We want our own six-axis collaborative robot arm. Our customers pack cartons and tend machines next to people. They move the arm between stations, so it should weigh under 40 kg. It has to carry 12 kg at a reach of 1300 mm and come back to a point within 0.2 mm. Base and shoulder should do at least 100°/s and the other axes 150°/s. The first and last axes must turn at least 240° each way, the rest 150°. It needs a camera at the wrist, 24 V at 1 A for a gripper, and no cables hanging along the outside of the arm.

It bolts to our existing stands: four M10 bolts evenly on a 177 mm circle, and two opposite 6 mm dowels on the same circle, 9° round from a bolt. Tools follow ISO 9409-1-50-4-M6. Our control box supplies 48 V, fused at 15 A but good for 30 A for a few seconds, plus EtherCAT and two stop lines. Average draw should be about 300 W. It works in dusty, splashed halls, so IP54, from 0 to 50 °C. If the power fails, the arm must hold its load wherever it is, and a technician must be able to free a joint without power. We'll have it assessed to ISO 10218-1.

Plan on 1,000 a year. It's a mid-priced product: cost matters, but not at the expense of reliability. We assemble, wire and test in house and have a decent machine shop. Outside we can call on foundries, forges, plastics and rubber moulders, sheet metal and extrusion firms, board assemblers, and the usual drive and bearing suppliers.

**Design reasoning**

**What full stretch asks of the joints**

1. **Load case.** The 1300 mm counts to the last axis, and the wrist can swing the flange 49 mm further out. There the payload alone puts 12 × 9.81 × 1.349 = 159 N m on the shoulder, J2. With the links' own weight I estimate 276 N m at J2, 124 at the elbow J3 and 21 at the first wrist axis J4. These estimates size the drives and brakes, and need measuring.

2. **Links side by side.** The upper arm is 636.1 mm and the forearm 557.9 mm; the last wrist offset adds 106, which makes 1300 mm from J2 to the last axis. Forked joints would support each link on both sides, but the fork's root blocks folding. I set the forearm 131.5 mm beside the upper arm. Their largest radii add up to 65 + 46 = 111 mm, so the tubes pass each other and the elbow gets ±166°.

3. **Three joint sizes.** One size throughout would simplify stock. But six of the largest gears and motors would add 12.7 kg, which takes the arm to about 45 kg. J1 and J2 share size 32, J3 is size 25, and the three wrist joints are size 17.

**Torque without backlash**

4. **Strain wave gears.** A planetary gear with 3 arcminutes of play would let the tool move 1.1 mm at 1300 mm, against the 0.2 mm allowed. Hollow strain wave units avoid this, and their crossed roller bearings carry the overhung link.

| | J1, J2 | J3 | J4 to J6 |
|---|---|---|---|
| Load, N m | 276 | 124 | 21 |
| Joint, lasting / peak, N m | 281 / 459 | 140 / 204 | 32 / 54 |
| Motor × true ratio, before losses, N m | 4.3 × 121 = 520 | 2.4 × 101 = 242 | 0.5 × 101 = 50.5 |

The next smaller gear at J2 would give 140 N m, half of what is needed. At 120°/s the large motor turns 20 × 121 = 2,420 rpm, the speed it is wound for at 48 V. J3 needs 30 × 101 = 3,030 rpm at 180°/s, again its winding's speed.

5. **Two encoders per joint.** One magnetic ring turns with the motor and one with the output, and a reader between them senses both. The output's 19 bits resolve 2π × 1300 / 524,288 = 0.016 mm at full reach. A Wiegand sensor counts turns without power.

6. **A joint that closes from outside.** Once a joint sits on its link, nobody can reach axial screws inside it. So a coupling ring is screwed to the link first, and the joint's output flange drops into it. Seven radial screws hold it and four dowels carry the torque. At the brake's highest slip, 850 N m, each 6 mm dowel takes 850 / (4 × 0.058) = 3.7 kN, or 130 MPa in shear. Unequal spacing lets the flange in one way only.

**Holding the load when the power goes**

7. **A catch with a slipping disc.** A plain spring-applied friction brake needs about 390 N of clamp at J2, and its coil must overcome all of it. Here the clamp is permanent. Four light springs lift stop pins into a four-toothed ratchet on the rotor, and the disc behind them slips. A small solenoid holds the pins down on 1.8 W.
   - Slip at J2 is 2 × 0.15 × 390 N × 0.0347 m × 121 = 490 N m. With friction down at 0.12 and the setting 4 % low, it is 376 N m, still above 276.
   - From rest the rotor turns at most 90° before it is caught. That is 0.74° at J2, or 17 mm at full reach.
   - The plunger's tail stands through the control board, so a finger releases the brake with the cap off.

**Castings, wires and weather**

8. **Cast aluminium links.** Cutting the base joint's housing from bar would start with about 8 kg of metal, before its side port. Gravity die casting in A356 with sand cores suits 1,000 arms a year, and the cores form the closed passages. High-pressure casting would need stronger cores and dearer dies. The upper arm narrows to 102 mm with a 4 mm wall; 850 N m gives 850,000 / 29,000 = 29 MPa there.

9. **Wires through the middle.** Tubes pressed into the output flanges leave bores of 22 and 14 mm and shield the wires from the spinning shafts. Apart from the camera cable, the harness plugs from board to board, so one section can be replaced. Lifting at J2's full speed takes 276 × 2.09 = 577 W, so the bus runs in AWG16 to the wrist.

10. **Heat and dirt.** An aluminium bridge leads about 5 W from each large power board into its housing; at an estimated 2.3 K/W that is a 12 K rise. O-rings close the flanges, foam the caps, and rubber bands the seams.

11. **End module.** The tool flange, gripper sockets and tool board share one short body. The camera hangs beside it, with its own window in a black hood that keeps the ring lamp's light out of the lens.

**How the families are made**

- Base, housings, arm tubes and elbow bend: gravity die cast, machined and painted. Housing bores step down from one end, so one chucking keeps gear and motor in line.
- Coupling rings and output flanges: turned 7075, dowel holes reamed together and kept as numbered pairs.
- Rotor shafts: turned C45. Brake discs: turned 42CrMo4, with the rim ground because its thickness sets the clamp.
- Ratchets, levers and spring plates: laser cut; the levers are also bent.
- Caps, trims and pod shells: moulded PC-ABS with draft.
- Seam bands: moulded NBR. Cap gaskets: die-cut foam.
- Bought: gears, frameless motors, encoders, bearings, solenoids, camera, connectors and fasteners.

**Building and servicing it**

1. Bond the stator into its housing. Build gear, bearings, rotor and cable tube as one unit, and screw it in from below.
2. Build the brake on the bench with anti-seize paste on the disc's rim, fit it over its spring plates and shim, and add the ratchet. Run it in, measure the joint's slip and fit the shim grade that brings it within 4 %.
3. Add encoders, heat bridge and boards.
4. Build upward from the base. Pin and screw each joint into its ring, close the seam with its rubber band, and thread and tie the harness on the way.
5. Lay the last joint's wire loop and fit its floor plate, then the end module, the tool flange with its board, and the caps. Calibrate.

For service, three screws free a cap and expose boards and brake release. The arm tubes are set in medium-strength retaining compound, which parts again.

**Check against the brief**

- 12 kg at 1300 mm: to be tested. J2 has 5 N m in hand, or 42 mm of lever, so the load's centre may lie only about 50 mm beyond the flange at full stretch.
- Reach: met, 1300 mm.
- Mass under 40 kg: met, 32.8 kg.
- Speeds: met, 120 and 180°/s, though beside people the speed cap below holds J2 to 0.25 / 1.349 = 0.19 rad/s, or 11°/s, at full stretch.
- Travel: met for each joint by itself, ±270° at J1 and J6, and at least ±166° elsewhere. With the tool folded back beside J4, the camera pod can strike that joint's housing, so the controller bars such poses. Near J2's ends the upper arm points below the mounting face, which only a narrow stand allows. There are no hard stops; the controller limits travel. The travel limits must be safety-rated: each joint's own controller and its monitor must both watch them, and either can set the brake, but the safety level this reaches has yet to be worked out.
- Return within 0.2 mm: to be tested.
- Camera and inside cables: met, but for the camera cable's bend in the last joint, which is missed. That joint is the tightest: its camera cable twists an estimated 1,320° per metre of the 1,340° it bears, and its loop bends to about 8 mm radius where 11 is usual. It needs a life test. Before that, the loop must be relaid at 11 mm or more; its path has to be worked out, and may lengthen the end module.
- Gripper supply: met, 24 V at 1.5 A.
- Stand and tool face: met in size. The base has four 11 mm holes for M10 and two opposite 6 mm dowel holes on 177 mm, 9° round from a bolt; the flange has four M6 on 50 mm, a 63 mm spigot and a 6 mm pin hole. The base's dowel holes still need a fit and a position tolerance, or they may miss the stand's dowels.
- Control box: met for voltage, EtherCAT and stop lines, missed for the camera's line, braking energy and the speed cap. It must also have a single-pair Ethernet port that feeds the camera 12 V, a capacitor bank and chopper for braking energy, and a safety-rated controller for the speed cap beside people. The brief names none of these, so the buyer has to agree to them. Lifting with J2 and J3 at full speed takes (577 + 390) / 48 = 20 A before losses, so staying under 30 A is to be tested.
- 300 W average: to be tested.
- IP54 and 0 to 50 °C: to be tested.
- Holding without power: met by calculation for every joint at rest, with at least 376, 161 and 38 N m against 276, 124 and 21, but missed for an arm at full speed, whose stop pins have too little in hand. A power failure at full speed may strike each large stop pin with an estimated 3 kN, while its seat begins to yield at 3.4 kN. That needs repeated stop tests, which must also show how far a moving arm slips on before it stands. At full speed and stretch, with the lowest slip, the payload alone carries J2 on by ½ × 12 × 2.82² / (376 − 276) = 0.48 rad, or about 0.6 m at the flange, and the links and rotor carry it further. The pins and their seats must be made stronger; the size has to be worked out, as a heavier ring plate raises the blow.
- Freeing a joint without power: met, but the cap must come off first. A freed J2 would fall under up to 276 N m, so a 1 t round sling must come with the arm; it isn't in the parts list yet. Looped tight round the link beyond the joint and hung from a hoist, it carries the arm meanwhile. The hoist must first take the load off the stop pins, which bind in the ratchet under it.
- ISO 10218-1: to be tested. Without torque sensors, contact is sensed from motor current, which is coarser. Beside people, a safety-rated speed cap in the control box has to hold every point of arm and tool to 250 mm/s. After a power failure the payload alone then carries J2 on by ½ × 12 × 0.25² / (376 − 276) = 0.004 rad, or 5 mm at the flange, and the links and rotor add to it. The fall before the catch adds more: up to 17 mm by itself, and its 276 × 0.013 = 3.6 J then slip the disc by 3.6 / (376 − 276) = 0.036 rad, or 48 mm. In all the flange may sink about 70 mm. Whether contact forces and slip are then harmless has to be measured, and cycles get slower.
- Reliability: not shown. The life of gears and bearings has to be worked out for the customers' duty, J2's first, as it has the least in hand.
- Cost: not costed. Drives, castings and boards have to be quoted before release.

**Open points**

The model below doesn't have these changes yet:

- Needed before release: stronger stop pins and seats, the wider camera loop, tolerances for the base's dowel holes, the sling, and the control box's camera port, capacitor bank, chopper and safety-rated controller.

design.py (build123d, millimetres) builds the pieces and their assembly, and ends with product, the parts list, where each made piece names the folder of its shop programs. Its other words: bodies: what moves as one, the first standing still; joins: how the copies of a body hold; joints: a tree, each at 0 in the pose drawn; stops: copies that meet at the end of a range; couples: gears, screws, belts and cables; followers: pushed along until they touch; springs: their two ends; order: each copy with the way it comes from, and how far; show: about six seconds of the product at work; stands: false if it is held, hung or bolted down; mounted: what a wall, door or bench holds; yearly: how many are made in a year; spec: the ratings, loads, sizes and flows of such a product; drives: what moves each axis; tools: tool points with their payload; harnesses: wires and cables with their ends, holds and runs, cut to length; tolerances: datums, sizes and fits that matter, by piece. Part 1 of 4:

FILE: design.py
"""Six-axis collaborative arm, 12 kg at 1300 mm, with a wrist camera.

A joint's pieces stand on its output face: z runs up the axis toward the cap, x toward the side port.
"""

from functools import cache
from math import ceil, cos, degrees, hypot, pi, radians, sin, sqrt
from types import SimpleNamespace as Sizes

from build123d import *


# ---------------------------------------------------------------- axes
SHOULDER_HEIGHT = 165.2
UPPER_ARM = 636.1
FOREARM = 557.9
SHOULDER_OFFSET = 181.8
ELBOW_OFFSET = 131.5
WRIST_OFFSET = 106
FLANGE_OFFSET = 113.15
HEADING = 48  # the way the base faces, from +x
POSE = (0, 16, 97, -64, -87, -85)
TRAVEL = (270, 180, 166, 180, 180, 270)
SPEED = (120, 120, 180, 180, 180, 180)
PAYLOAD = 12

# ---------------------------------------------------------------- fits and screws
SLIP = 0.02  # off the radius of a spigot
PRESS = 0.025  # on the radius of a press fit that carries torque
SNUG = 0.015  # off the radius of a pressed bearing's seat
BEARING_CLASS = "C3"  # radial clearance of the ball bearings, part of which their pressed rings take up
BOND = 0.025  # line of retaining compound
LEAD = 0.5  # lead-in chamfer
PITCH = {2: 0.4, 3: 0.5, 4: 0.7, 5: 0.8, 6: 1, 10: 1.5}
CLEAR = {2: 2.4, 3: 3.4, 4: 4.5, 5: 5.5, 6: 6.6, 10: 11}
HEAD = {2: 3.8, 3: 5.5, 4: 7, 5: 8.5, 6: 10, 10: 16}  # ISO 4762
KEY = {2: 1.5, 3: 2.5, 4: 3, 5: 4, 6: 5, 10: 8}
SUNK = 0.3  # a head lies this far below its face
WASHER_T = 0.5  # DIN 137, drawn flat
RING_SCREWS = 12
STAGGER = 180 / RING_SCREWS
DRIVE_PIN_ANGLES = (60, 150, 210, 300)  # four dowels carry a joint's torque into its coupling ring, and fit one way only
RADIAL_SCREW_ANGLES = (30, 90, 120, 180, 240, 270, 330)
PIN_D, PIN_L, PIN_IN, PIN_ROOM = 3, 8, 4, 4.5  # a dowel that clocks a screwed face: its depth in each piece
DIAMOND_X, DIAMOND_Y = 1.2, 1.95  # its diamond head keeps two lands of 0.6, which let the hole stray by 0.05
REAM_STOCK = 0.2
BAND_T, BAND_GRIP = 1.2, 0.6  # a seam band is moulded under its seat's radius, and stretched on
BAND_LAP, BAND_LIP, BAND_TIP = 2, 0.3, 0.4  # it reaches over a fixed seam, and presses a greased lip on a turning one
SQUEEZED = 0.8  # of an O-ring's cord

# ---------------------------------------------------------------- brake and board stack, from the deck
# clamp: the disc's rim is this much thicker than the spacer ring, and bends the resilient plates so far
# bay_x, bay_r: four bays lighten the disc, and take the bosses of the stop pins; between the bosses lies boss_gap
# branches: free lengths from a tie to the power plug, the near and the far data plug
SMALL = Sizes(name="small", shaft_r=12.5, flats=23, collar_r=14, bore_r=9.5, tube_r=8.5, tube_bore_r=7, steady_r=11.5, code_r=17,
              groove_r=11.95, clip_t=1.2, root_r=15.6, tip_r=19.4, tooth_w=5, stop_r=17.7, stop_d=3, boss_gap=17, guide_r=23, guide_m=3,
              plate_r=30, disc_r=27.1, disc_hub_r=25.6, disc_bore_r=19, bay_x=11.5, bay_r=13, ring_r=29.5,
              spring_d=4.8, spring_wire=0.22, spring_coils=4, spring_free=9,  # four give 1 N set and 1.4 N released
              coil_w=12, coil_h=12, coil_axis=6.8, plunger_d=5, pull_n=7.5, hold_n=7, coil_grams=(12, 3.6),
              lug_r=35, lug_w=7.4, push_r=25, pivot_r=35, leaf_t=0.6, clamp=0.35, board_r=39, notch_x=29, post_r=37, window=18,
              inlet_x=12.5, loop_z=13.5, branches={"centre": (40, 42), "port": (41, 44)}, encoder_lead=65)
LARGE = Sizes(name="large", shaft_r=17.5, flats=32.5, collar_r=19.5, bore_r=13.5, tube_r=12.5, tube_bore_r=11, steady_r=16, code_r=23,
              groove_r=16.5, clip_t=1.5, root_r=21.4, tip_r=26.1, tooth_w=6, stop_r=24, stop_d=4, boss_gap=24, guide_r=30.6, guide_m=4,
              plate_r=38, disc_r=35.6, disc_hub_r=33.6, disc_bore_r=26, bay_x=14.5, bay_r=18, ring_r=41.3,
              spring_d=5.8, spring_wire=0.3, spring_coils=3, spring_free=8,  # four give 2 N set and 3.2 N released
              coil_w=16, coil_h=15, coil_axis=8.2, plunger_d=7, pull_n=14.5, hold_n=16, coil_grams=(22, 5.7),
              lug_r=47, lug_w=13, push_r=35, pivot_r=49, leaf_t=0.8, clamp=0.5, board_r=51.5, notch_x=39, post_r=49, window=24,
              inlet_x=-12.5, loop_z=18, branches={"centre": (63, 54, 80), "port": (62, 46, 62)}, encoder_lead=85)
LUG_ANGLES = (45, 135, 225, 315)
POST_ANGLES = (60, 180, 300)
BRAKE_ANGLE = 90  # where the solenoid stands
LUG_W = 7.4
SHEET = 1.5
LEVER_T = 1.5
DISC_HUB, DISC_PLAY = 3, 0.15
LEAVES, LEAF_ROOM, LEAF_LAP, LEAF_RELIEF = 2, 0.6, 1.2, 1
PRELOAD_Z = 2.4
SPRING_FITTED = 2.3
PLATE_Z = PRELOAD_Z + SPRING_FITTED
LIFT = 2.2
GUIDES, GUIDE_L, GUIDE_HEAD_H, GUIDE_PLAY = 4, SPRING_FITTED + SHEET + LIFT, 1.5, 0.2
# If the power fails at full speed, the teeth knock ring plate and disc up to speed. All four pins share that blow: up to 3 kN each in the large brake
# and 2 kN in the small, whose seats begin to yield at 3.4 and 2.6 kN and give way at 5.7 and 4.3.
STOPS, STOP_L, STOP_SEAT, STOP_EDGE = 4, 8, 6, 0.1
STOP_Z = PLATE_Z + SHEET - STOP_SEAT
STOP_HUB = SPRING_FITTED  # released, the ring plate's hub lies on the disc
STOP_ROOM = 0.7  # under the teeth, released; the rotor's end play is 0.5 at most
TEETH, RATCHET_T, RATCHET_FLATS = STOPS, 2, 6
RATCHET_Z = STOP_Z + STOP_L + STOP_ROOM
LEVER_Z = PRELOAD_Z + 8.5
TIP_W = 2.4
PIVOT_Z, PIVOT_D, PIVOT_L = LEVER_Z - 3.3, 2, 30
EAR_W, EAR_Y, EAR_TOP = 5, 9.5, LEVER_Z - 1
LEVER_EAR_Y = EAR_Y + 2 * SHEET + 0.3 - LEVER_T
TAB_W, TAB_GAP = 10, 1.5
COIL_L, COIL_Z, COIL_HOLES, COIL_POLE = 20, LEVER_Z + 3.7, 10, 6
COIL_OHMS, COIL_DUTY = 50, 0.2  # it gets the full 48 V for 0.1 s, and then this share of it
TAIL_D, TAIL_L, TAIL_SLOT = 4, 12, 8  # the plunger's tail stands through the control board, so that a finger frees the brake without power
COIL_STROKE = 1  # the lever needs 0.63 of it
COIL_SET = 0.5  # on the bench the closed solenoid is slid down its slots until the ring plate lies on the disc
BOARD_T = 1.6
HEADER_BASE, HEADER_PINS, HEADER_SOCKET = 2.5, 3, 4.4  # 1.27 mm stacking pair: at 7 between the boards the pins enter the socket by 2.9
STANDOFFS = (15, 8, ceil(HEADER_BASE + HEADER_SOCKET))  # under the encoder reader, the power board and the control board
READER_Z = PRELOAD_Z + SHEET + STANDOFFS[0]
POWER_Z = READER_Z + BOARD_T + STANDOFFS[1]
CONTROL_Z = POWER_Z + BOARD_T + STANDOFFS[2]
PLUG_BAY_X, PLUG_BAY_W, PLUG_BAY_D = -1, 41, 19
READER_LEAD_Y = 9
CODE_T, CODE_GAP, CODE_SCREW = 4, 1.7, 4
for s in (SMALL, LARGE):
    s.motor_code_r, s.output_code_r = s.shaft_r - 1.5, s.tube_r - 0.5  # bores of the encoder's rings, each of which lies on a shoulder
    s.journal_r = s.tube_r - SLIP / 2  # the cable tube slides in its bearing, also when it is warm
    s.guide_d, s.guide_head_d = s.guide_m + 1, s.guide_m + 3
    s.spacer_t, s.rim_z = PRELOAD_Z - LEAVES * s.leaf_t, LEAVES * s.leaf_t - s.clamp
MOTOR_CODE_Z, OUTPUT_CODE_Z = READER_Z - CODE_GAP - CODE_T, READER_Z + BOARD_T + CODE_GAP
STEADY_W, STEADY_TOP = 4, RATCHET_Z - 2.5  # the bearing that steadies the cable tube is pressed into the rotor shaft, and floats on the tube
TUBE_FOOT = 0.5  # the cable tube's pressed foot stands this far proud
SINK_X, SINK_WALL, SINK_NOSE, SINK_T, SINK_W, SINK_SCREW_Y, SINK_NOTCH = -46.3, 8, -24.5, 4, 28, 9, 8  # from a large power board down to the deck
PAD_L, PAD_T, PAD_FREE = 18, 0.8, 1
SINK_H, SINK_SCREWS = POWER_Z - PAD_T, [(SINK_X, side * SINK_SCREW_Y) for side in (1, -1)]
TIE_H, TIE_T, TIE_W, TIE_REACH, TIE_AT = 7, 1.6, 7, 9, 5.5
MOUNT_W, MOUNT_L, MOUNT_H, MOUNT_Z = 8, 14, 4.5, -5  # a bonded tie mount in each spigot of an arm tube
BRIDGE_X, BRIDGE_Y, BRIDGE_EDGE, BRIDGE_TIE_Y, BRIDGE_POST_L = -8.7, 19.6, -13, 10, 12  # holds the harness at the last joint's output

# ---------------------------------------------------------------- joints
# The two resilient plates clamp the disc with 390, 200 and 63 N. The spacer ring is a shim, ground in eleven grades 0.02 apart: each brake is run in,
# and gets the grade with which its joint slips at 490, 210 and 50 N m, within 4 %. If the friction then strays from 0.15 to 0.12, the joints still
# hold 376, 161 and 38 against 276, 124 and 21 of load; at 0.25 they slip by 850, 364 and 87, under the gears' momentary 892, 369 and 110.
# Both faces of the disc's rim are fitted with a film of anti-seize paste, which keeps the friction in that range.
# snap: groove radius, thickness and width of the snap ring on the gear's shaft
SIZE_32 = Sizes(name="32", ratio=120, m=5, stack=LARGE, series="high-torque", rated=281, peak=459, gear_nm=178, gear_grams=2940,
                nose_r=73.5, skin_r=76.5, knee=88, crown_r=70.5, top=186, bevel=(10, 4), port=97, low=112, high=174.5, trim=14, wall=4.5,
                ring_h=16, rim=4, flange_r=58, bolt_r=66, spline_r=55, spline_bolt_r=50, spline_h=14, gear_r=71, race_h=28, flex_r=40.6,
                shaft_r=22.5, shaft_bore_r=18, bearing_r=29, hub_r=33, snap=(21.9, 1.5, 2.3), wave_n=160, plate_t=4, screw=20, gear_screw=40,
                stator_r=57.5, stack_l=25, overhang=6.5, gap_r=43.5, magnet_r=36, stator_rim=2.8, slots=24, poles=28, motor_nm=4.3, rpm=2420,
                motor_grams=(549, 370, 367), deck=109, post_r=62, post_l=65, tongue=24, motor_wire="AWG16 silicone", motor_amps=15,
                motor_lead=100)
SIZE_25 = Sizes(name="25", ratio=100, m=4, stack=LARGE, series="high-torque", rated=140, peak=204, gear_nm=87, gear_grams=1310,
                nose_r=58.5, skin_r=61.5, knee=68, crown_r=56, top=152, bevel=(9, 4), port=78, low=90, high=139.5, trim=13, wall=4,
                ring_h=13, rim=3.5, flange_r=45, bolt_r=51, spline_r=42.5, spline_bolt_r=38.5, spline_h=11, gear_r=55, race_h=23, flex_r=31.8,
                shaft_r=17.5, shaft_bore_r=14.5, bearing_r=23.5, hub_r=27.5, snap=(17, 1.5, 2.3), wave_n=130, plate_t=4, screw=16, gear_screw=35,
                stator_r=42.5, stack_l=23, overhang=5.5, gap_r=31.5, magnet_r=25.5, stator_rim=2.2, slots=18, poles=20, motor_nm=2.4, rpm=3030,
                motor_grams=(291, 170, 191), deck=88.5, post_r=LARGE.post_r, post_l=55, tongue=10, motor_wire="AWG16 silicone", motor_amps=11.2,
                motor_lead=100)
SIZE_17 = Sizes(name="17", ratio=100, m=3, stack=SMALL, series="standard", rated=32, peak=54, gear_nm=24, gear_grams=570,
                nose_r=43.5, skin_r=45.6, knee=48, crown_r=43.8, top=121, bevel=(7, 3), port=57, low=63, high=106, trim=11, wall=3.5,
                ring_h=10.5, rim=3, flange_r=32, bolt_r=37, spline_r=30, spline_bolt_r=27, spline_h=9, gear_r=40, race_h=17, flex_r=21.6,
                shaft_r=12.5, shaft_bore_r=9.5, bearing_r=18.5, hub_r=20.1, snap=(12.1, 1.2, 1.75), wave_n=100, plate_t=3, screw=12, gear_screw=25,
                stator_r=30, stack_l=10, overhang=4.5, gap_r=21.5, magnet_r=16.5, stator_rim=1.8, slots=18, poles=20, motor_nm=0.5, rpm=4000,
                motor_grams=(68, 70, 54), deck=62, post_r=SMALL.post_r, post_l=50, tongue=5, motor_wire="AWG22 silicone", motor_amps=3.5,
                motor_lead=88)
JOINTS = (SIZE_32, SIZE_32, SIZE_25, SIZE_17, SIZE_17, SIZE_17)
PILOT_H = 2
FLANGE_Z = 1
FLEX_FLANGE, DIAPHRAGM = 2.5, 0.5
BRIM_PILOT = 1.4  # the bearing plate pilots this deep in the flexspline's rigid brim; it stays clear of the tube and diaphragm, which flex
BEARING_W, FRONT_BEARING_Z, WAVE_T = 7, 6, 2
SEAL_W, SEAL_H, SEAL_GAP = 4, 3.5, 2
# The rear bearing locates the rotor: each of its rings lies between a shoulder and a snap ring, against the gear's thrust of up to 290 N either way.
SNAP_T, SNAP_W, SNAP_DEPTH, SNAP_GAP = 1.5, 2.3, 0.6, 5  # the ring in the bore
SNAP_PLAY = 0.05  # on each side of a ring in its groove
CORD, LINK_CORD = 1, 1.5
DECK_STEP, DECK_THREAD = 1.5, 7
CAP_WALL, CAP_FLOOR = 2.2, 2.5
CAP_LEDGE, CAP_RISER = 1, 2.5  # a ledge rises this much from the rim; over this width the centre disc steps up from it
GASKET_T, GASKET_FREE = 2, 3
TRIM_WALL, TRIM_NARROW, TRIM_LIP = 3.5, 2.5, 1.2
for j in (SIZE_32, SIZE_25, SIZE_17):
    j.face = j.ring_h + 0.5  # the housing's nose and the rigid ring's face
    j.race_z = j.face + j.spline_h
    j.plate_z = j.race_z + j.race_h
    j.seat = j.plate_z + j.plate_t
    j.rear_bearing_z = j.seat - SEAL_W - SEAL_GAP - BEARING_W
    j.hub_z = j.rear_bearing_z - SNAP_T - 2
    j.brim_r = j.spline_r + 1
    j.brim_seal_r, j.spline_seal_r = j.brim_r + 2 + CORD / 2, round(j.flex_r + 1.4) + CORD / 2  # of the O-rings in the gear's two faces
    j.stator_z = j.seat + 1 + j.overhang
    j.stator_top = j.stator_z + j.stack_l
    j.winding_r = j.stator_r - j.stator_rim + 1
    j.winding_top = j.stator_top + j.overhang
    j.rotor_z = j.stator_z - 4
    j.shaft_end = j.stator_top
    j.pilot_r = j.flange_r + 1
    j.band_r = j.nose_r - BAND_T
    j.radial_z = (j.rim + j.ring_h) / 2 - 0.3
    # Tapped depth under ring and gear screws
    j.thread = ceil(2 * max(j.screw - j.ring_h + j.m + SUNK, j.gear_screw - j.race_h - j.plate_t) + 3 * PITCH[j.m]) / 2
    j.radial_thread = j.screw - (j.band_r - j.m - SUNK - j.flange_r) + 1.5 * PITCH[j.m]
    j.pin_d = j.m + 1
    j.pin_l = 4 * j.pin_d
    j.pin_depth = j.pin_l + SUNK - j.band_r + j.flange_r  # of a drive pin in the output flange

# side ports: a flat face for the next joint, or a socket for a tube
PORT_J1 = Sizes(r=SIZE_32.nose_r, reach=SHOULDER_OFFSET - SIZE_32.port, blend=3, socket=0, bore_r=SIZE_32.pilot_r)
PORT_J2 = Sizes(r=65, reach=102, blend=10, socket=16, bore_r=59.5, m=5, screws=12, screw=12, band=14)
PORT_J3 = Sizes(r=55, reach=81, blend=5, socket=16, bore_r=49.5, m=5, screws=12, screw=12, band=14)
PORT_ELBOW = Sizes(r=46, reach=82, socket=14, bore_r=41, m=4, screws=12, screw=10, band=12)
PORT_J4 = Sizes(r=41, reach=63, blend=5, socket=14, bore_r=36, m=4, screws=8, screw=10, band=12)
PORT_WRIST = Sizes(r=SIZE_17.nose_r, reach=WRIST_OFFSET - SIZE_17.port, blend=2, socket=0, bore_r=SIZE_17.pilot_r)
PORT_STEP = 2.5  # from the machined bore to the cored passage
UPPER_TUBE = Sizes(start=PORT_J2, end=PORT_J3, length=UPPER_ARM - PORT_J2.reach - PORT_J3.reach, wall=4, spigot_wall=8,
                   waist=((70, 57), (160, 52.5), (270, 51), (370, 52.5)))
FORE_TUBE = Sizes(start=PORT_ELBOW, end=PORT_J4, length=FOREARM - PORT_ELBOW.reach - PORT_J4.reach, wall=3.5, spigot_wall=7,
                  waist=((70, 41.5), (160, 37.5), (250, 36.5), (340, 38)))
ELBOW_DROP = ELBOW_OFFSET - SIZE_25.port  # from the J3 output face to the forearm's axis
ELBOW_WALL, ELBOW_FLANGE, ELBOW_FULL = 4.5, 13, 2.25

# ---------------------------------------------------------------- base
BASE_H = SHOULDER_HEIGHT - SIZE_32.port
FOOT_R, FOOT_LIP, FOOT_WAIST_R = 101.5, 8, 84
FOOT_BOLT_R, FOOT_SEAT, SCALLOP_R, SCALLOP_AT = 88.5, 11, 21, 97.5
BOLT_SPOT_D = 21  # seat of an ISO 7089 M10 washer
FOOT_PIN_D, FOOT_PIN_DEPTH, FOOT_PIN_ANGLES = 6, 7, (54, 234)
BASE_ROOM_R, BASE_FLANGE, BASE_WALL = 67, 15, 5
COVER_R, COVER_T, COVER_RECESS, COVER_BOLT_R, COVER_THREAD = 77.5, 1.5, 4, 74, 7.5
GLAND_D, GLAND_PITCH, GLAND_Z, GLAND_X, GLAND_BOSS_R, CABLE_D = 20, 1.5, 26, 96, 18, 12
GLAND_SPOT_D, GLAND_THREAD = 30, 12
EARTH_R, EARTH_ANGLES, EARTH_SPOT_D, EARTH_THREAD, LUG_T = 62, (120, 240, 60), 12, 8.5, 0.8  # earth, screen, bond to the joints
EARTH_Z = BASE_H - BASE_FLANGE

# ---------------------------------------------------------------- end module, from the J6 output face; x toward the camera
BODY_R, BODY_BORE_R, BODY_L = SIZE_17.nose_r, 31, 42
LIGHT_H, LIGHT_R, LIGHT_WINDOWS, LIGHT_WINDOW_D = 7, 41, 6, 4
TOOL_FACE = FLANGE_OFFSET - SIZE_17.port
TOOL_BOLT_R, TOOL_SCREWS, TOOL_PIN_ANGLE = 36, 6, 15
ISO_BOLT_R, ISO_PILOT_R, ISO_RECESS_R, ISO_PIN_D, ISO_STEP = 25, 31.5, 15.75, 6, 6  # ISO 9409-1-50-4-M6
ISO_THREAD, ISO_PIN_DEPTH = 9, 7
TOOL_BOARD_R, TOOL_POST_R, TOOL_POST_L, TOOL_POST_ANGLES = 30, 25, 6, (90, 210, 330)
FITTING_Z, FITTING_SEAT, SPOT_D = -17, 42, 16
FREE_ANGLE, SOCKET_ANGLES = 75, (-75, -120)
BUTTON_D, BUTTON_PITCH, SOCKET_D, SOCKET_PITCH = 12, 0.75, 8, 0.5
BUTTON_L, SOCKET_L, NUT_R, NUT_T = 9, 13, 7.4, 2
FLAT_X, NECK_W, NECK_TOP, NECK_UNDER, NECK_R, NECK_HOLE, NECK_SCREW_Y, NECK_PIN_DROP = 40, 32, -6, -28, 8, 13, 11, 7
POD_X, POD_R, POD_HALF, POD_WALL, POD_FRONT_R = 77, 28.5, 8, 2, 25.5
POD_DOME_Z, POD_SEAM_Z, POD_FRONT_Z, BEZEL_T = -25, -48, -107, 3
COLLAR_UNDER, COLLAR_GAP, COLLAR_BLEND = LIGHT_H - BODY_L, 0.2, 3  # the hood reaches over the neck to the body, down to the light ring
SLEEVE_TOP = POD_SEAM_Z - GASKET_T
SHELF_Z, SHELF_T = POD_SEAM_Z - 4, 6  # centres both hood and sleeve
SHELF_TOP = SHELF_Z + SHELF_T
TAPE_W, TAPE_T, TAPE_FREE = 10, 1.2, 2  # foam between neck and hood
POD_POST_X, POD_POST_Y, POD_POST_L = 13, 22, SHELF_Z - POD_FRONT_Z
HOOD_SCREWS, HOOD_RIB = ((20, 6), (20, -6)), 1.2
SHELF_HOLE_X, SHELF_HOLE_D = -11.5, 12
POD_BUTTONS = (10, 50, 90)  # angles above the dome's rim, on the side of the tool sockets
POD_SEAT_R, POD_DRAFT = 27.2, 0.25
PANEL_W, PANEL_SUNK, PANEL_END = 20, 0.3, -41  # the buttons' panel runs over the hood and down both its sides
CAMERA_W, CAMERA_L, CAMERA_FEET, CAMERA_SCREW_Y, LENS_R = 29, 33, 5, 10, 8
# The lamp shines through an opal ring; a black hood round the lens, with a glass of its own, keeps its light out of the camera.
LAMP_R, LENS_HOOD_R, WINDOW_R = 18, 10.5, 9
WINDOW_T, LAMP_T, DIFFUSER_R, DIFFUSER_T = 1.5, 4, 21.5, 2
LENS_HOOD_L, LENS_HOOD_BACK_R, LENS_ROOM = 7, 11.5, 0.5
LAMP_BORE_R = LENS_HOOD_BACK_R + 0.5


# ---------------------------------------------------------------- modelling helpers
UP = (Align.CENTER, Align.CENTER, Align.MIN)
DOWN = (Align.CENTER, Align.CENTER, Align.MAX)


def polar(r, angle):
    return r * cos(radians(angle)), r * sin(radians(angle))


def circle(r, count, start=0):
    return [polar(r, start + 360 * k / count) for k in range(count)]


def radial(r, z, angles):
    """Places on a cylinder, each with its z pointing outward."""
    return [Rot(0, 0, a) * Pos(r, 0, z) * Rot(0, 90, 0) for a in angles]


def evenly(count, start=0):
    return [start + 360 * k / count for k in range(count)]


def corners(points):
    """The corners of a half section; a third number chamfers that corner."""
    out = []
    for k, (r, z, *chamfered) in enumerate(points):
        if not chamfered:
            out.append((r, z))
            continue
        for other in (points[k - 1], points[(k + 1) % len(points)]):
            share = chamfered[0] / hypot(other[0] - r, other[1] - z)
            out.append((r + (other[0] - r) * share, z + (other[1] - z) * share))
    return out


def half_section(points):
    with BuildSketch(Plane.XZ) as sketch:
        Polygon(*corners(points), align=None)
    return sketch.sketch


def annulus(inner, outer, z0, z1):
    return half_section([(inner, z0), (outer, z0), (outer, z1), (inner, z1)])


def drilled(m, depth):
    """Depth of the core hole under a blind thread."""
    return depth + 1.5 * PITCH[m]


def tapped_holes(places, m, depth):
    with Locations(*places):
        Cylinder(m / 2, depth, align=DOWN, mode=Mode.SUBTRACT)
        Cylinder((m - PITCH[m]) / 2, drilled(m, depth), align=DOWN, mode=Mode.SUBTRACT)


def plain_holes(places, d, depth):
    with Locations(*places):
        Cylinder(d / 2, depth, align=DOWN, mode=Mode.SUBTRACT)


def reamed_holes(places, d, depth):
    plain_holes(places, d, depth)
    plain_holes(places, d - REAM_STOCK, depth + 1)


def counterbored_holes(places, m, depth):
    plain_holes(places, CLEAR[m], depth)
    plain_holes(places, HEAD[m] + 0.5, m + SUNK)


def on_top(points, z):
    return [Pos(x, y, z) for x, y in points]


def from_below(points, z):
    return [Pos(x, y, z) * Rot(180, 0, 0) for x, y in points]


def upstand(origin, outward, up, t, height):
    """Section of a flange bent square, at a radius of one thickness, from the sheet's far face at origin."""
    with BuildSketch(Plane(origin, x_dir=outward, z_dir=Vector(outward).cross(Vector(up)))) as sketch:
        with BuildLine():
            RadiusArc((0, 0), (2 * t, 2 * t), -2 * t)
            Polyline((2 * t, 2 * t), (2 * t, height), (t, height), (t, 2 * t))
            RadiusArc((t, 2 * t), (0, t), t)
            Line((0, t), (0, 0))
        make_face()
    return sketch.sketch


@cache
def make_ring(inner, outer, z0, z1):
    with BuildPart() as ring:
        revolve(annulus(inner, outer, z0, z1), Axis.Z)
    return ring.part


# ---------------------------------------------------------------- housings, caps and bands
def skin(j, z):
    """Radius of a joint's outside above its widest line."""
    return j.skin_r + (j.crown_r - j.skin_r) * (z - j.knee) / (j.top - j.knee)


def slant(j, low=0.0, high=0.0):
    """The housing's slanted rim, or a plane that far above its low and its high side."""
    a, b = Vector(-skin(j, j.low), 0, j.low + low), Vector(skin(j, j.high), 0, j.high + high)
    return Plane((a + b) / 2, x_dir=b - a, z_dir=(b - a).cross(Vector(0, 1, 0)))


def cap_rim(j):
    return slant(j, j.trim + GASKET_T + 0.3, TRIM_NARROW + GASKET_T + 0.3)


def port_frame(j, port):
    """On the port's face, z outward, x toward the cap."""
    return Pos(port.reach, 0, j.port) * Rot(0, 90, 0) * Rot(0, 0, 180)


def port_depth(port):
    return port.socket + 0.5 if port.socket else PILOT_H + SQUEEZED * LINK_CORD


def port_cuts(port):
    """Half sections that are machined from a port: its bore, and the seat of its band."""
    bore = [(0, 0), (port.bore_r + LEAD, 0), (port.bore_r, -LEAD), (port.bore_r, -port_depth(port)), (0, -port_depth(port))]
    if not port.socket:
        return [bore]
    return [bore, [(port.r - BAND_T, 0), (port.r + 1, 0), (port.r + 1, -port.band), (port.r - BAND_T, -port.band)]]


def socket_screws(port):
    return radial(port.r - BAND_T - SUNK, -port.band / 2, evenly(port.screws, 180 / port.screws))


def machine_port(frame, port, j):
    for cut in port_cuts(port):
        revolve(frame * half_section(cut), frame.z_axis, mode=Mode.SUBTRACT)
    if port.socket:
        places = [frame * place for place in socket_screws(port)]
        plain_holes(places, CLEAR[port.m], 8)
        with Locations(*[place * Pos(0, 0, 1) for place in places]):
            Cone(1, 1.12 * port.m + 1, 1.12 * port.m, align=DOWN, mode=Mode.SUBTRACT)  # ISO 10642 heads
    else:
        tapped_holes([frame * place for place in on_top(circle(j.bolt_r, RING_SCREWS, STAGGER), 0)], j.m, j.thread)
        reamed_holes([frame * Pos(j.bolt_r, 0)], PIN_D, PIN_IN)


def housing_skin(j, port):
    with BuildPart() as body:
        with BuildSketch(Plane.XZ):
            with BuildLine():
                side = Line((skin(j, j.top), j.top), (j.skin_r, j.knee))
                TangentArc(side @ 1, (j.nose_r, j.face), tangent=side % 1)
                Polyline((j.nose_r, j.face), (0, j.face), (0, j.top), side @ 0)
            make_face()
        revolve(axis=Axis.Z)
        with BuildSketch(Plane.YZ):
            with Locations((0, j.port)):
                Circle(port.r)
        extrude(amount=port.reach)
        fillet(body.edges().filter_by(GeomType.BSPLINE), port.blend)
    return body.part


def housing_bores(j):
    """Radius and upper end of the gear seat, the stator seat and the room round the windings."""
    bores = [(j.gear_r, j.seat), (j.stator_r + BOND, j.stator_top)]
    if j.winding_r < j.stack.lug_r:
        return [*bores, (j.winding_r, j.deck + 3)]
    return [*bores, (j.winding_r, j.winding_top + 1), (j.stack.ring_r + LEAF_ROOM, j.deck + 3)]


def bore_section(j, stock=0.0):
    points, z = [(0, j.face - 1)], j.face - 1
    for r, end in housing_bores(j):
        points += [(r - stock, z), (r - stock, end - stock)]
        z = end - stock
    return half_section([*points, (0, z)])


def deck_radius(j):
    return j.post_r + 3.4


def board_room(j):
    floor, top = j.deck + DECK_STEP, j.top
    return half_section([(0, floor), (skin(j, floor) - j.wall, floor), (skin(j, top) - j.wall, top), (0, top)])


def port_passage(j, port):
    """The cored way from the port, round the motor's sleeve, to the boards."""
    ledge = j.seat + j.thread + 4
    with BuildPart() as sleeve:
        Cylinder(j.gear_r + 3, j.deck + DECK_STEP, align=UP)
        with Locations((j.gear_r, 0, ledge)):
            Box(2 * j.gear_r - 20, 2 * j.stack.window, j.deck, align=UP, mode=Mode.SUBTRACT)  # channel for the wires
        Cylinder(j.stator_r + 4, j.stator_top - 1, align=UP)
    with BuildPart() as passage:
        with BuildSketch(Plane.YZ.offset(5)):
            with Locations((0, j.port)):
                Circle(port.bore_r - PORT_STEP)
        extrude(amount=port.reach)
        add(sleeve.part, mode=Mode.SUBTRACT)
    return passage.part


def deck_holes(j):
    return [*[polar(j.stack.lug_r, a) for a in LUG_ANGLES], *[polar(j.post_r, a) for a in POST_ANGLES], *(SINK_SCREWS if j.stack is LARGE else [])]


def make_housing(j, port):
    with BuildPart() as housing:
        add(housing_skin(j, port))
        split(bisect_by=slant(j), keep=Keep.BOTTOM)
        revolve(board_room(j), Axis.Z, mode=Mode.SUBTRACT)
        revolve(annulus(0, deck_radius(j), j.deck, j.deck + 2 * DECK_STEP), Axis.Z, mode=Mode.SUBTRACT)
        plain_holes([Pos(0, 0, j.deck)], 2 * (j.stack.ring_r + LEAF_ROOM), LEAF_RELIEF)
        add(port_passage(j, port), mode=Mode.SUBTRACT)
        revolve(bore_section(j), Axis.Z, mode=Mode.SUBTRACT)
        for r, z in ((j.gear_r, j.face), (j.stator_r + BOND, j.seat)):
            revolve(half_section([(r - 1, z), (r + LEAD, z), (r - 1, z + LEAD + 1)]), Axis.Z, mode=Mode.SUBTRACT)
        tapped_holes(from_below(circle(j.bolt_r, RING_SCREWS), j.seat), j.m, j.thread)
        tapped_holes(on_top(deck_holes(j), j.deck), 3, DECK_THREAD)
        machine_port(port_frame(j, port), port, j)
    return housing.part


def cap_section(j, inset=0.0):
    wide, high = j.bevel
    edge, disc = j.top - high, j.crown_r - wide - 0.4 * inset
    with BuildSketch(Plane.XZ) as sketch:
        Polygon((0, j.low - 5), (skin(j, j.low - 5) - inset, j.low - 5), (skin(j, edge) - inset, edge - 0.85 * inset),
                (disc + CAP_RISER, edge + CAP_LEDGE - inset), (disc, j.top - inset), (0, j.top - inset), align=None)
        fillet(sketch.vertices().sort_by(Axis.X)[2:4], 1.5)
        fillet(sketch.vertices().sort_by(Axis.X)[-2], 3 - inset)
    return sketch.sketch


def screw_notches(j, half, z, draft):
    """Three drafted notches that run from the cap screws out through the rim."""
    with BuildPart() as notches:
        with BuildSketch(Plane.XY.offset(z)):
            with Locations(*[Rot(0, 0, a) * Pos(j.post_r + 10, 0) for a in POST_ANGLES]):
                SlotCenterToCenter(20, 2 * half)
        extrude(amount=j.top - z + 1, taper=-draft)
    return notches.part


def cap_outside(j):
    with BuildPart() as body:
        revolve(cap_section(j), Axis.Z)
        add(screw_notches(j, 3.3, j.deck + j.post_l + CAP_FLOOR, 2), mode=Mode.SUBTRACT)
    return body.part


def cap_room(j):
    with BuildPart() as room:
        revolve(cap_section(j, CAP_WALL), Axis.Z)
        add(screw_notches(j, 5.1, j.deck + j.post_l, 2), mode=Mode.SUBTRACT)
    return room.part


def cap_screws(j):
    return on_top([polar(j.post_r, a) for a in POST_ANGLES], j.deck + j.post_l + CAP_FLOOR)


def make_cap(j):
    with BuildPart() as cap:
        add(cap_outside(j))
        add(cap_room(j), mode=Mode.SUBTRACT)
        split(bisect_by=cap_rim(j), keep=Keep.TOP)
        plain_holes(cap_screws(j), CLEAR[3], CAP_FLOOR)
    return cap.part


def wall_section(j, outer, inner):
    """A cone shell between two depths under the skin."""
    a, b = j.low - 5, j.top + 5
    return half_section([(skin(j, a) - inner, a), (skin(j, a) - outer, a), (skin(j, b) - outer, b), (skin(j, b) - inner, b)])


def make_trim_ring(j):
    with BuildPart() as rebate:
        revolve(wall_section(j, -1, CAP_WALL + 0.05), Axis.Z)
        split(bisect_by=cap_rim(j), keep=Keep.TOP)
    with BuildPart() as trim:
        revolve(wall_section(j, 0, TRIM_WALL), Axis.Z)
        split(bisect_by=slant(j).offset(GASKET_T), keep=Keep.TOP)
        split(bisect_by=cap_rim(j).offset(TRIM_LIP), keep=Keep.BOTTOM)
        add(rebate.part, mode=Mode.SUBTRACT)  # leaves the lip that centres the cap
    return trim.part


def make_gasket(j):
    # Foam and rubber are drawn at their free sizes, into what squeezes them
    with BuildPart() as wall:
        revolve(wall_section(j, 0.4, TRIM_WALL), Axis.Z)
    rim = slant(j).to_local_coords(section(wall.part, slant(j)))
    with BuildPart() as gasket:
        extrude(rim, amount=GASKET_FREE, dir=(0, 0, 1))
    return gasket.part


def joint_band(j):
    return j.band_r - BAND_GRIP, j.nose_r, j.rim, j.face + BAND_LIP, True


def tube_band(port):
    return port.r - BAND_T - BAND_GRIP, port.r, -port.band, BAND_LAP, False


def make_seam_band(inner, outer, z0, z1, lipped):
    """A lip stands flush with the bore, so that it runs well inside the edge of the housing's turned face when the band is stretched on."""
    edge = [(outer, z1 - 0.8), (inner + BAND_TIP, z1)] if lipped else [(outer, z1)]
    with BuildPart() as band:
        revolve(half_section([(inner, z0), (outer, z0), *edge, (inner, z1)]), Axis.Z)
    return band.part


# ---------------------------------------------------------------- links
def tube_line(t):
    return [(t.start.r, 0), *[(r, z) for z, r in t.waist], (t.end.r, t.length)]


def tube_skin(t):
    with BuildSketch(Plane.XZ) as sketch:
        with BuildLine():
            side = Spline(*tube_line(t))
            Polyline(side @ 1, (0, t.length), (0, 0), side @ 0)
        make_face()
    return sketch.sketch


def spigot_bore_r(t, port):
    return port.bore_r - t.spigot_wall


def tube_room(t, past=1):
    a, b = spigot_bore_r(t, t.start), spigot_bore_r(t, t.end)
    z0, z1 = -t.start.socket - past, t.length + t.end.socket + past
    side = Edge.make_spline([(r - t.wall, z) for r, z in tube_line(t)])
    with BuildSketch(Plane.XZ) as sketch:
        with BuildLine():
            wall = Spline(*[side @ (k / 14) for k in range(1, 14)])
            Polyline(wall @ 1, (b, t.length - 5), (b, z1), (0, z1), (0, z0), (a, z0), (a, 5), wall @ 0)
        make_face()
    return sketch.sketch


def tube_ends(t):
    """Each end's socket, and its frame on the tube."""
    return (t.start, Pos(0, 0, 0)), (t.end, Pos(0, 0, t.length) * Rot(180, 0, 0))


def make_arm_tube(t):
    with BuildPart() as tube:
        revolve(tube_skin(t), Axis.Z)
        for port, frame in tube_ends(t):
            r = port.bore_r - BOND
            revolve(frame * half_section([(0, 0), (r, 0), (r, -port.socket, 1), (0, -port.socket)]), Axis.Z)
            revolve(frame * annulus(port.r - BAND_T, port.r + 1, 0, BAND_LAP), Axis.Z, mode=Mode.SUBTRACT)
        revolve(tube_room(t), Axis.Z, mode=Mode.SUBTRACT)
        for port, frame in tube_ends(t):
            plain_holes([frame * place for place in socket_screws(port)], port.m, 14)  # tapped through
    return tube.part


def elbow_loft(inset=0.0):
    """Sections fan round the inside of the bend, from the J3 face to the forearm's neck."""
    r0, r1, end, steps = SIZE_25.nose_r, PORT_ELBOW.r, PORT_ELBOW.reach - PORT_ELBOW.band, 6
    sections = []
    for k in range(steps + 1):
        c, s = cos(pi / 2 * k / steps), sin(pi / 2 * k / steps)
        full = (abs(c) ** ELBOW_FULL + s ** ELBOW_FULL) ** (-1 / ELBOW_FULL)
        outer = Vector(end - (end + r0) * c * full, 0, -(ELBOW_DROP + r1) * s * full)
        inner = Vector(end - (end - r0) * c, 0, -(ELBOW_DROP - r1) * s)
        across = outer - inner
        with BuildSketch(Plane((outer + inner) / 2, x_dir=-across, z_dir=across.cross(Vector(0, 1, 0)))) as sketch:
            Circle(across.length / 2 - inset)
        sections.append(sketch.sketch)
    with BuildPart() as body:
        loft(sections)
    return body.part


ELBOW_NECK = Pos(PORT_ELBOW.reach, 0, -ELBOW_DROP) * Rot(0, 90, 0)


def elbow_skin():
    with BuildPart() as body:
        add(elbow_loft())
        with Locations(ELBOW_NECK):
            Cylinder(PORT_ELBOW.r - BAND_T, PORT_ELBOW.band, align=DOWN)
    return body.part


def elbow_room(past=1):
    with BuildPart() as room:
        add(elbow_loft(ELBOW_WALL))
        split(bisect_by=Plane.XY.offset(-ELBOW_FLANGE), keep=Keep.BOTTOM)
        split(bisect_by=Plane.YZ.offset(PORT_ELBOW.reach - PORT_ELBOW.socket - 6), keep=Keep.BOTTOM)
        with Locations((0, 0, past)):
            Cylinder(SIZE_25.pilot_r - PORT_STEP, past + ELBOW_FLANGE + 6, align=DOWN)
        with Locations(ELBOW_NECK * Pos(0, 0, past)):
            Cylinder(PORT_ELBOW.bore_r - PORT_STEP, past + PORT_ELBOW.socket + 10, align=DOWN)
    return room.part


def make_elbow_bend():
    with BuildPart() as bend:
        add(elbow_skin())
        add(elbow_room(), mode=Mode.SUBTRACT)
        machine_port(Pos(0, 0, 0), output_face(SIZE_25), SIZE_25)
        machine_port(ELBOW_NECK, PORT_ELBOW, SIZE_25)
    return bend.part


def output_face(j):
    """The face of a link that takes a joint's coupling ring."""
    return Sizes(r=j.nose_r, socket=0, bore_r=j.pilot_r)


FOOT_BOLTS = circle(FOOT_BOLT_R, 4, 45)
FOOT_PINS = [polar(FOOT_BOLT_R, a) for a in FOOT_PIN_ANGLES]
COVER_BOLTS = circle(COVER_BOLT_R, 4, 45)
GLAND_SEAT = Pos(-GLAND_X, 0, GLAND_Z) * Rot(0, -90, 0)
BASE_TOP = Pos(0, 0, BASE_H) * Rot(0, 0, -90)
EARTH_SCREWS = [polar(EARTH_R, a) for a in EARTH_ANGLES]


def base_casting(stock=0.0):
    """The flared foot; stock lies on its two faces."""
    top, bore = BASE_H + stock, SIZE_32.pilot_r - PORT_STEP
    with BuildPart() as pockets:
        revolve(half_section([(BASE_ROOM_R + 13, -3), (FOOT_R - BASE_WALL, -3), (FOOT_R - BASE_WALL - 1, FOOT_LIP - 1), (BASE_ROOM_R + 19, 23),
                              (BASE_ROOM_R + 14.5, 23)]), Axis.Z)
        with Locations(*on_top([*circle(SCALLOP_AT, 4, 45), (-SCALLOP_AT, 0)], -3)):
            Cone(SCALLOP_R + BASE_WALL, SCALLOP_R + BASE_WALL + 1.5, 30, align=UP, mode=Mode.SUBTRACT)
    with BuildPart() as boss:
        with BuildSketch(Plane.YZ.offset(-BASE_ROOM_R - BASE_WALL)):
            with BuildLine():
                crown = CenterArc((0, GLAND_Z), GLAND_BOSS_R, 3, 174)
                Polyline(crown @ 1, (-GLAND_BOSS_R - 1.4, 0), (GLAND_BOSS_R + 1.4, 0), crown @ 0)
            make_face()
        extrude(amount=-40)
        Cone(FOOT_R - 1, FOOT_R - 3, 60, align=UP, mode=Mode.INTERSECT)
    with BuildPart() as base:
        with BuildSketch(Plane.XZ):
            with BuildLine():
                flare = ThreePointArc((FOOT_R - 0.4, FOOT_LIP), (FOOT_WAIST_R, 38), (SIZE_32.nose_r, BASE_H))
                crown = [(SIZE_32.nose_r - 0.2 * stock, top)] if stock else []
                Polyline(flare @ 1, *crown, (bore - 0.05 * stock, top), (bore + 0.05 * BASE_FLANGE, BASE_H - BASE_FLANGE),
                         (BASE_ROOM_R + 2, BASE_H - BASE_FLANGE - 4),
                         (BASE_ROOM_R + 4 + 0.04 * stock, -stock), (FOOT_R + 0.05 * stock, -stock), flare @ 0)
            make_face()
        revolve(axis=Axis.Z)
        add(boss.part)
        add(pockets.part, mode=Mode.SUBTRACT)
        with Locations(*on_top(circle(SCALLOP_AT, 4, 45), FOOT_SEAT + 1)):
            Cone(SCALLOP_R, SCALLOP_R + 1.2, BASE_H - FOOT_SEAT, align=UP, mode=Mode.SUBTRACT)
    return base.part


def make_base():
    with BuildPart() as base:
        add(base_casting())
        machine_port(BASE_TOP, output_face(SIZE_32), SIZE_32)
        plain_holes(on_top(FOOT_BOLTS, FOOT_SEAT + 2), BOLT_SPOT_D, 2)
        plain_holes(from_below(FOOT_BOLTS, 0), CLEAR[10], FOOT_SEAT)
        reamed_holes(from_below(FOOT_PINS, 0), FOOT_PIN_D, FOOT_PIN_DEPTH)
        plain_holes(from_below(EARTH_SCREWS, EARTH_Z - 5), EARTH_SPOT_D, 5)  # left bare of paint
        tapped_holes(from_below(EARTH_SCREWS, EARTH_Z), 4, EARTH_THREAD)
        plain_holes(from_below([(0, 0)], 0), 2 * COVER_R + 0.6, COVER_RECESS)
        tapped_holes(from_below(COVER_BOLTS, COVER_RECESS), 3, COVER_THREAD)
        plain_holes([GLAND_SEAT * Pos(0, 0, 10)], GLAND_SPOT_D, 10)
        plain_holes([GLAND_SEAT], GLAND_D, GLAND_THREAD)  # M20 x 1.5
        plain_holes([GLAND_SEAT], GLAND_D - GLAND_PITCH, 35)
    return base.part


def make_base_cover():
    with BuildPart() as cover:
        Cylinder(COVER_R, COVER_T, align=UP)
        plain_holes(on_top(COVER_BOLTS, COVER_T), CLEAR[3], COVER_T)
    return cover.part


# ---------------------------------------------------------------- turned pieces of a joint
def coupling_ring_profile(j):
    lip = j.flange_r - 1.5
    return [(lip, -PILOT_H), (j.pilot_r - SLIP, -PILOT_H, 0.3), (j.pilot_r - SLIP, 0), (j.nose_r, 0, 0.3), (j.nose_r, j.rim), (j.band_r, j.rim),
            (j.band_r, j.ring_h, 0.3), (j.flange_r, j.ring_h, LEAD), (j.flange_r, FLANGE_Z), (lip, FLANGE_Z)]


def make_coupling_ring(j):
    with BuildPart() as ring:
        revolve(half_section(coupling_ring_profile(j)), Axis.Z)
        counterbored_holes(on_top(circle(j.bolt_r, RING_SCREWS, STAGGER), j.ring_h), j.m, j.ring_h)
        counterbored_holes(radial(j.band_r, j.radial_z, RADIAL_SCREW_ANGLES), j.m, j.band_r - j.flange_r + 1)
        plain_holes(radial(j.band_r, j.radial_z, DRIVE_PIN_ANGLES), j.pin_d, j.band_r - j.flange_r + 1)
        reamed_holes(from_below([(j.bolt_r, 0)], 0), PIN_D, PIN_ROOM)
    return ring.part


def output_flange_profile(j):
    hub, floor, rim = j.stack.tube_r + TUBE_FOOT, FRONT_BEARING_Z - WAVE_T, j.flange_r - SLIP
    return [(hub, -1, 0.3), (hub + 3, -1), (hub + 5, FLANGE_Z), (rim, FLANGE_Z, LEAD), (rim, j.face + PILOT_H, 0.3),
            (j.spline_r, j.face + PILOT_H, LEAD), (j.spline_r, j.face),
            (j.bearing_r, j.face, LEAD), (j.bearing_r, floor), (hub, floor)]


BRIDGE_POSTS = [(BRIDGE_X, side * BRIDGE_Y) for side in (1, -1)]


def make_output_flange(j):
    with BuildPart() as flange:
        revolve(half_section(output_flange_profile(j)), Axis.Z)
        counterbored_holes(from_below(circle(j.spline_bolt_r, RING_SCREWS, STAGGER), FLANGE_Z), j.m, j.face - FLANGE_Z)
        tapped_holes(radial(j.flange_r, j.radial_z, RADIAL_SCREW_ANGLES), j.m, j.radial_thread)
        plain_holes(radial(j.flange_r, j.radial_z, DRIVE_PIN_ANGLES), j.pin_d, j.pin_depth + 1)
        if j is SIZE_17:
            tapped_holes(from_below(BRIDGE_POSTS, FLANGE_Z), 3, DECK_THREAD)
    return flange.part


def bearing_plate_profile(j):
    pilot, seal, step, shoulder = j.brim_r - SLIP / 2, j.shaft_r + SEAL_H, j.plate_z - BRIM_PILOT, j.rear_bearing_z + BEARING_W
    return [(j.bearing_r - SNUG, j.hub_z, LEAD), (j.hub_r, j.hub_z, 0.3), (j.hub_r, step), (pilot, step, 0.2), (pilot, j.plate_z),
            (j.gear_r - 0.15, j.plate_z, 0.3), (j.gear_r - 0.15, j.seat, LEAD),  # the gear alone centres it
            (seal, j.seat, LEAD), (seal, shoulder), (j.bearing_r - SNUG, shoulder)]


def bore_groove(j):
    """Radius and flanks of the snap ring's groove under the rear bearing."""
    return j.bearing_r + SNAP_DEPTH, j.rear_bearing_z - SNAP_T - SNAP_PLAY, j.rear_bearing_z + SNAP_PLAY


def make_bearing_plate(j):
    with BuildPart() as plate:
        revolve(half_section(bearing_plate_profile(j)), Axis.Z)
        revolve(annulus(0, *bore_groove(j)), Axis.Z, mode=Mode.SUBTRACT)
        plain_holes(on_top(circle(j.bolt_r, RING_SCREWS), j.seat), CLEAR[j.m], j.plate_t)
    return plate.part


def cable_tube_profile(j):
    s, shoulder, floor = j.stack, j.deck + OUTPUT_CODE_Z, FRONT_BEARING_Z - WAVE_T
    foot, collar, code, end = s.tube_r + TUBE_FOOT + PRESS, s.tube_r + 2, s.output_code_r - SLIP / 2, shoulder + CODE_T + 0.5
    return [(s.tube_bore_r, -2, 0.8), (collar, -2), (collar, -1), (foot, -1), (foot, floor), (s.journal_r, floor + 1),
            (s.journal_r, shoulder, 0.1), (code, shoulder), (code, end, 0.3), (s.tube_bore_r, end, 0.4)]


def make_cable_tube(j):
    """A PTFE coat in its bore and on its mouths lets the loose wires glide."""
    with BuildPart() as tube:
        revolve(half_section(cable_tube_profile(j)), Axis.Z)
    return tube.part


def clip_groove(j):
    """Radius, lower flank and width of the DIN 471 groove over the ratchet."""
    return j.stack.groove_r, j.deck + RATCHET_Z + RATCHET_T, j.stack.clip_t + 0.1


def rotor_shaft_profile(j):
    s, magnets, end = j.stack, j.stator_z - 2, j.deck + READER_Z - CODE_GAP
    seat, code, steady = s.shaft_r - SLIP, s.motor_code_r - SLIP / 2, j.deck + STEADY_TOP
    return [(j.shaft_r - PRESS, j.rotor_z, LEAD), (j.magnet_r + 1, j.rotor_z), (j.magnet_r + 1, magnets), (j.magnet_r - BOND, magnets),
            (j.magnet_r - BOND, j.stator_top + 3, LEAD),
            (s.collar_r, j.stator_top + 3), (s.collar_r, j.deck + RATCHET_Z), (seat, j.deck + RATCHET_Z), (seat, end - CODE_T, 0.2),
            (code, end - CODE_T), (code, end, 0.3),
            (s.bore_r, end), (s.bore_r, steady + 0.5), (s.steady_r - 0.7, steady + 0.5), (s.steady_r - 0.7, steady), (s.steady_r - SNUG, steady),
            (s.steady_r - SNUG, steady - STEADY_W), (s.steady_r + 0.1, steady - STEADY_W - LEAD), (s.steady_r + 0.1, j.shaft_end),
            (j.shaft_r - PRESS, j.shaft_end)]

def make_rotor_shaft(j):
    groove_r, groove_z, groove_w = clip_groove(j)
    with BuildPart() as shaft:
        revolve(half_section(rotor_shaft_profile(j)), Axis.Z)
        revolve(annulus(groove_r, j.stack.collar_r, groove_z, groove_z + groove_w), Axis.Z, mode=Mode.SUBTRACT)
        with Locations((0, 0, j.deck + RATCHET_Z)), PolarLocations(j.stack.flats / 2 + 5, RATCHET_FLATS):
            Box(10, 30, 10, align=UP, mode=Mode.SUBTRACT)  # flats that drive the ratchet
    return shaft.part


# ---------------------------------------------------------------- brake; x toward the solenoid
def lugged_ring(s, bore_r, lug_w=LUG_W):
    with BuildSketch() as sketch:
        Circle(s.ring_r)
        with Locations(*[Rot(0, 0, a) * Pos(s.lug_r - 5, 0) for a in LUG_ANGLES]):
            RectangleRounded(10 + LUG_W, lug_w, 3.5)
        Circle(bore_r, mode=Mode.SUBTRACT)
        with Locations(*[polar(s.lug_r, a) for a in LUG_ANGLES]):
            Circle(1.6, mode=Mode.SUBTRACT)
    return sketch.sketch


def make_resilient_plate(j):
    """A ring outside the disc, whose tongues reach under the disc's rim half way between the lugs."""
    # Drawn flat as it is cut, into the disc that bends it
    s = j.stack
    with BuildPart() as plate:
        with BuildSketch():
            with PolarLocations(s.disc_r, len(LUG_ANGLES)):
                Rectangle(10, j.tongue)
            Circle(s.ring_r - 0.5, mode=Mode.INTERSECT)
            Circle(s.disc_r - LEAF_LAP, mode=Mode.SUBTRACT)
            add(lugged_ring(s, s.disc_r + LEAF_ROOM))
        extrude(amount=s.leaf_t)
        roots = [e for e in plate.edges().filter_by(Axis.Z) if abs(e.center().Y) > 1]
        fillet([e for e in roots if round(hypot(e.center().X, e.center().Y), 2) in (s.ring_r, round(s.disc_r + LEAF_ROOM, 2))], 0.8)
    return plate.part


def make_spacer_ring(s):
    """The shim that sets the slip torque, in its middle grade; it also centres the disc."""
    with BuildPart() as ring:
        extrude(lugged_ring(s, s.disc_r + DISC_PLAY), amount=s.spacer_t)
    return ring.part


def brake_disc_profile(s, stock=0.0):
    under, top = PRELOAD_Z - DISC_HUB, PRELOAD_Z + stock
    return [(s.disc_bore_r, under), (s.disc_hub_r, under, 0.3), (s.disc_hub_r, s.rim_z), (s.disc_r, s.rim_z, 0.2), (s.disc_r, top),
            (s.disc_bore_r, top)]


def make_brake_disc(s):
    with BuildPart() as disc:
        revolve(half_section(brake_disc_profile(s)), Axis.Z)
        plain_holes(on_top(circle(s.bay_x, STOPS), PRELOAD_Z), 2 * s.bay_r, DISC_HUB)
        plain_holes(on_top(circle(s.guide_r, GUIDES, 45), PRELOAD_Z), s.guide_m, DISC_HUB)  # tapped through
    return disc.part


def tab_root(s):
    return s.push_r + s.coil_axis - SHEET


def preload_ring_web(s):
    with BuildSketch() as sketch:
        with Locations((s.guide_r, 0)):
            Rectangle(s.pivot_r + EAR_W / 2 - s.guide_r, 2 * EAR_Y, align=(Align.MIN, Align.CENTER))
        Circle(s.disc_hub_r + 0.4, mode=Mode.SUBTRACT)
        add(lugged_ring(s, s.disc_hub_r + 0.2, s.lug_w))
        with Locations((tab_root(s), 0)):
            Rectangle(20, TAB_W + 2 * TAB_GAP, align=(Align.MIN, Align.CENTER), mode=Mode.SUBTRACT)
    return sketch.sketch


def coil_screws(s):
    return [Pos(tab_root(s) + 2 * SHEET, 0, COIL_Z + (COIL_L + way * COIL_HOLES) / 2) * Rot(0, 90, 0) for way in (-1, 1)]


def make_preload_ring(s):
    with BuildPart() as ring:
        extrude(Pos(0, 0, PRELOAD_Z) * preload_ring_web(s), amount=SHEET)
        extrude(upstand((tab_root(s), 0, PRELOAD_Z), (1, 0, 0), (0, 0, 1), SHEET, COIL_Z + COIL_L - PRELOAD_Z), amount=TAB_W / 2, both=True)
        for side in (1, -1):
            extrude(upstand((s.pivot_r, side * EAR_Y, PRELOAD_Z), (0, side, 0), (0, 0, 1), SHEET, EAR_TOP - PRELOAD_Z), amount=EAR_W / 2, both=True)
        with BuildSketch(*[Plane(at) for at in coil_screws(s)]):
            SlotCenterToCenter(2 * COIL_SET, CLEAR[2])
        extrude(amount=-SHEET, mode=Mode.SUBTRACT)
        plain_holes([Pos(s.pivot_r, -PIVOT_L / 2, PIVOT_Z) * Rot(90, 0, 0)], PIVOT_D - 0.02, PIVOT_L)
    return ring.part


def ring_plate_profile(s):
    bore, hub, under = s.collar_r + 0.8, s.guide_r - s.spring_d / 2 - 0.3, SHEET - STOP_SEAT
    return [(bore, under), (hub, under, 0.3), (hub, 0), (s.plate_r, 0, 0.2), (s.plate_r, SHEET), (bore, SHEET)]


def make_ring_plate(s):
    with BuildPart() as plate:
        revolve(half_section(ring_plate_profile(s)), Axis.Z)
        with Locations(*[Pos(0, 0, -STOP_HUB) * Rot(0, 0, a) for a in (45, 135)]):
            Box(2 * s.plate_r, s.boss_gap, STOP_SEAT, align=DOWN, mode=Mode.SUBTRACT)  # leaves a boss under each stop pin
        plain_holes(on_top(circle(s.guide_r, GUIDES, 45), SHEET), s.guide_d + GUIDE_PLAY, SHEET)
        plain_holes(on_top(circle(s.stop_r, STOPS), SHEET), s.stop_d - 0.02, STOP_SEAT)
    return plate.part


def tip_y(s):
    """The lever's tips stand outside the circle that the guide pins' heads sweep when the disc slips."""
    return s.plate_r - 0.2 - TIP_W / 2


def lever_web(s):
    with BuildSketch() as sketch:
        Circle(s.plate_r)
        with Locations((s.tip_r - 5, 0)):
            Rectangle(s.pivot_r + EAR_W / 2 - s.tip_r + 5, 2 * LEVER_EAR_Y, align=(Align.MIN, Align.CENTER))
        Circle(s.plate_r - 7, mode=Mode.SUBTRACT)
        with Locations((1.5 * LEVER_T, 0)):
            Rectangle(100, 100, align=(Align.MAX, Align.CENTER), mode=Mode.SUBTRACT)
        with Locations((tab_root(s) + 0.5, 0)):
            Rectangle(20, TAB_W + 2 * TAB_GAP, align=(Align.MIN, Align.CENTER), mode=Mode.SUBTRACT)
    return sketch.sketch


LEVER_TOP = LEVER_Z + LEVER_T
LEVER_EAR_H = LEVER_TOP - PIVOT_Z + 2.4
LEVER_TIP_H = LEVER_TOP - PLATE_Z - SHEET


def make_brake_lever(s):
    with BuildPart() as lever:
        extrude(Pos(0, 0, LEVER_Z) * lever_web(s), amount=LEVER_T)
        for side in (1, -1):
            extrude(upstand((s.pivot_r, side * LEVER_EAR_Y, LEVER_TOP), (0, side, 0), (0, 0, -1), LEVER_T, LEVER_EAR_H), amount=EAR_W / 2, both=True)
            extrude(upstand((1.5 * LEVER_T, side * tip_y(s), LEVER_TOP), (-1, 0, 0), (0, 0, -1), LEVER_T, LEVER_TIP_H), amount=TIP_W / 2, both=True)
        plain_holes([Pos(s.pivot_r, -PIVOT_L / 2, PIVOT_Z) * Rot(90, 0, 0)], PIVOT_D + 0.1, PIVOT_L)
    return lever.part


def make_ratchet(s):
    with BuildPart() as ratchet:
        with BuildSketch():
            with PolarLocations(s.root_r, TEETH, 45):
                Rectangle(10, s.tooth_w)
            Circle(s.tip_r, mode=Mode.INTERSECT)
            Circle(s.root_r)
        extrude(amount=RATCHET_T)
        fillet([e for e in ratchet.edges().filter_by(Axis.Z) if abs(hypot(e.center().X, e.center().Y) - s.root_r) < 0.01 and abs(e.center().Y) > 1],
               0.75)
        with BuildSketch():
            Circle(s.shaft_r + 0.05)
            RegularPolygon(s.flats / 2 + 0.05, RATCHET_FLATS, major_radius=False, rotation=180 / RATCHET_FLATS, mode=Mode.INTERSECT)
        extrude(amount=RATCHET_T, mode=Mode.SUBTRACT)
    return ratchet.part


def make_brake_spring(s):
    return make_ring(s.spring_d / 2 - s.spring_wire, s.spring_d / 2, 0, SPRING_FITTED)
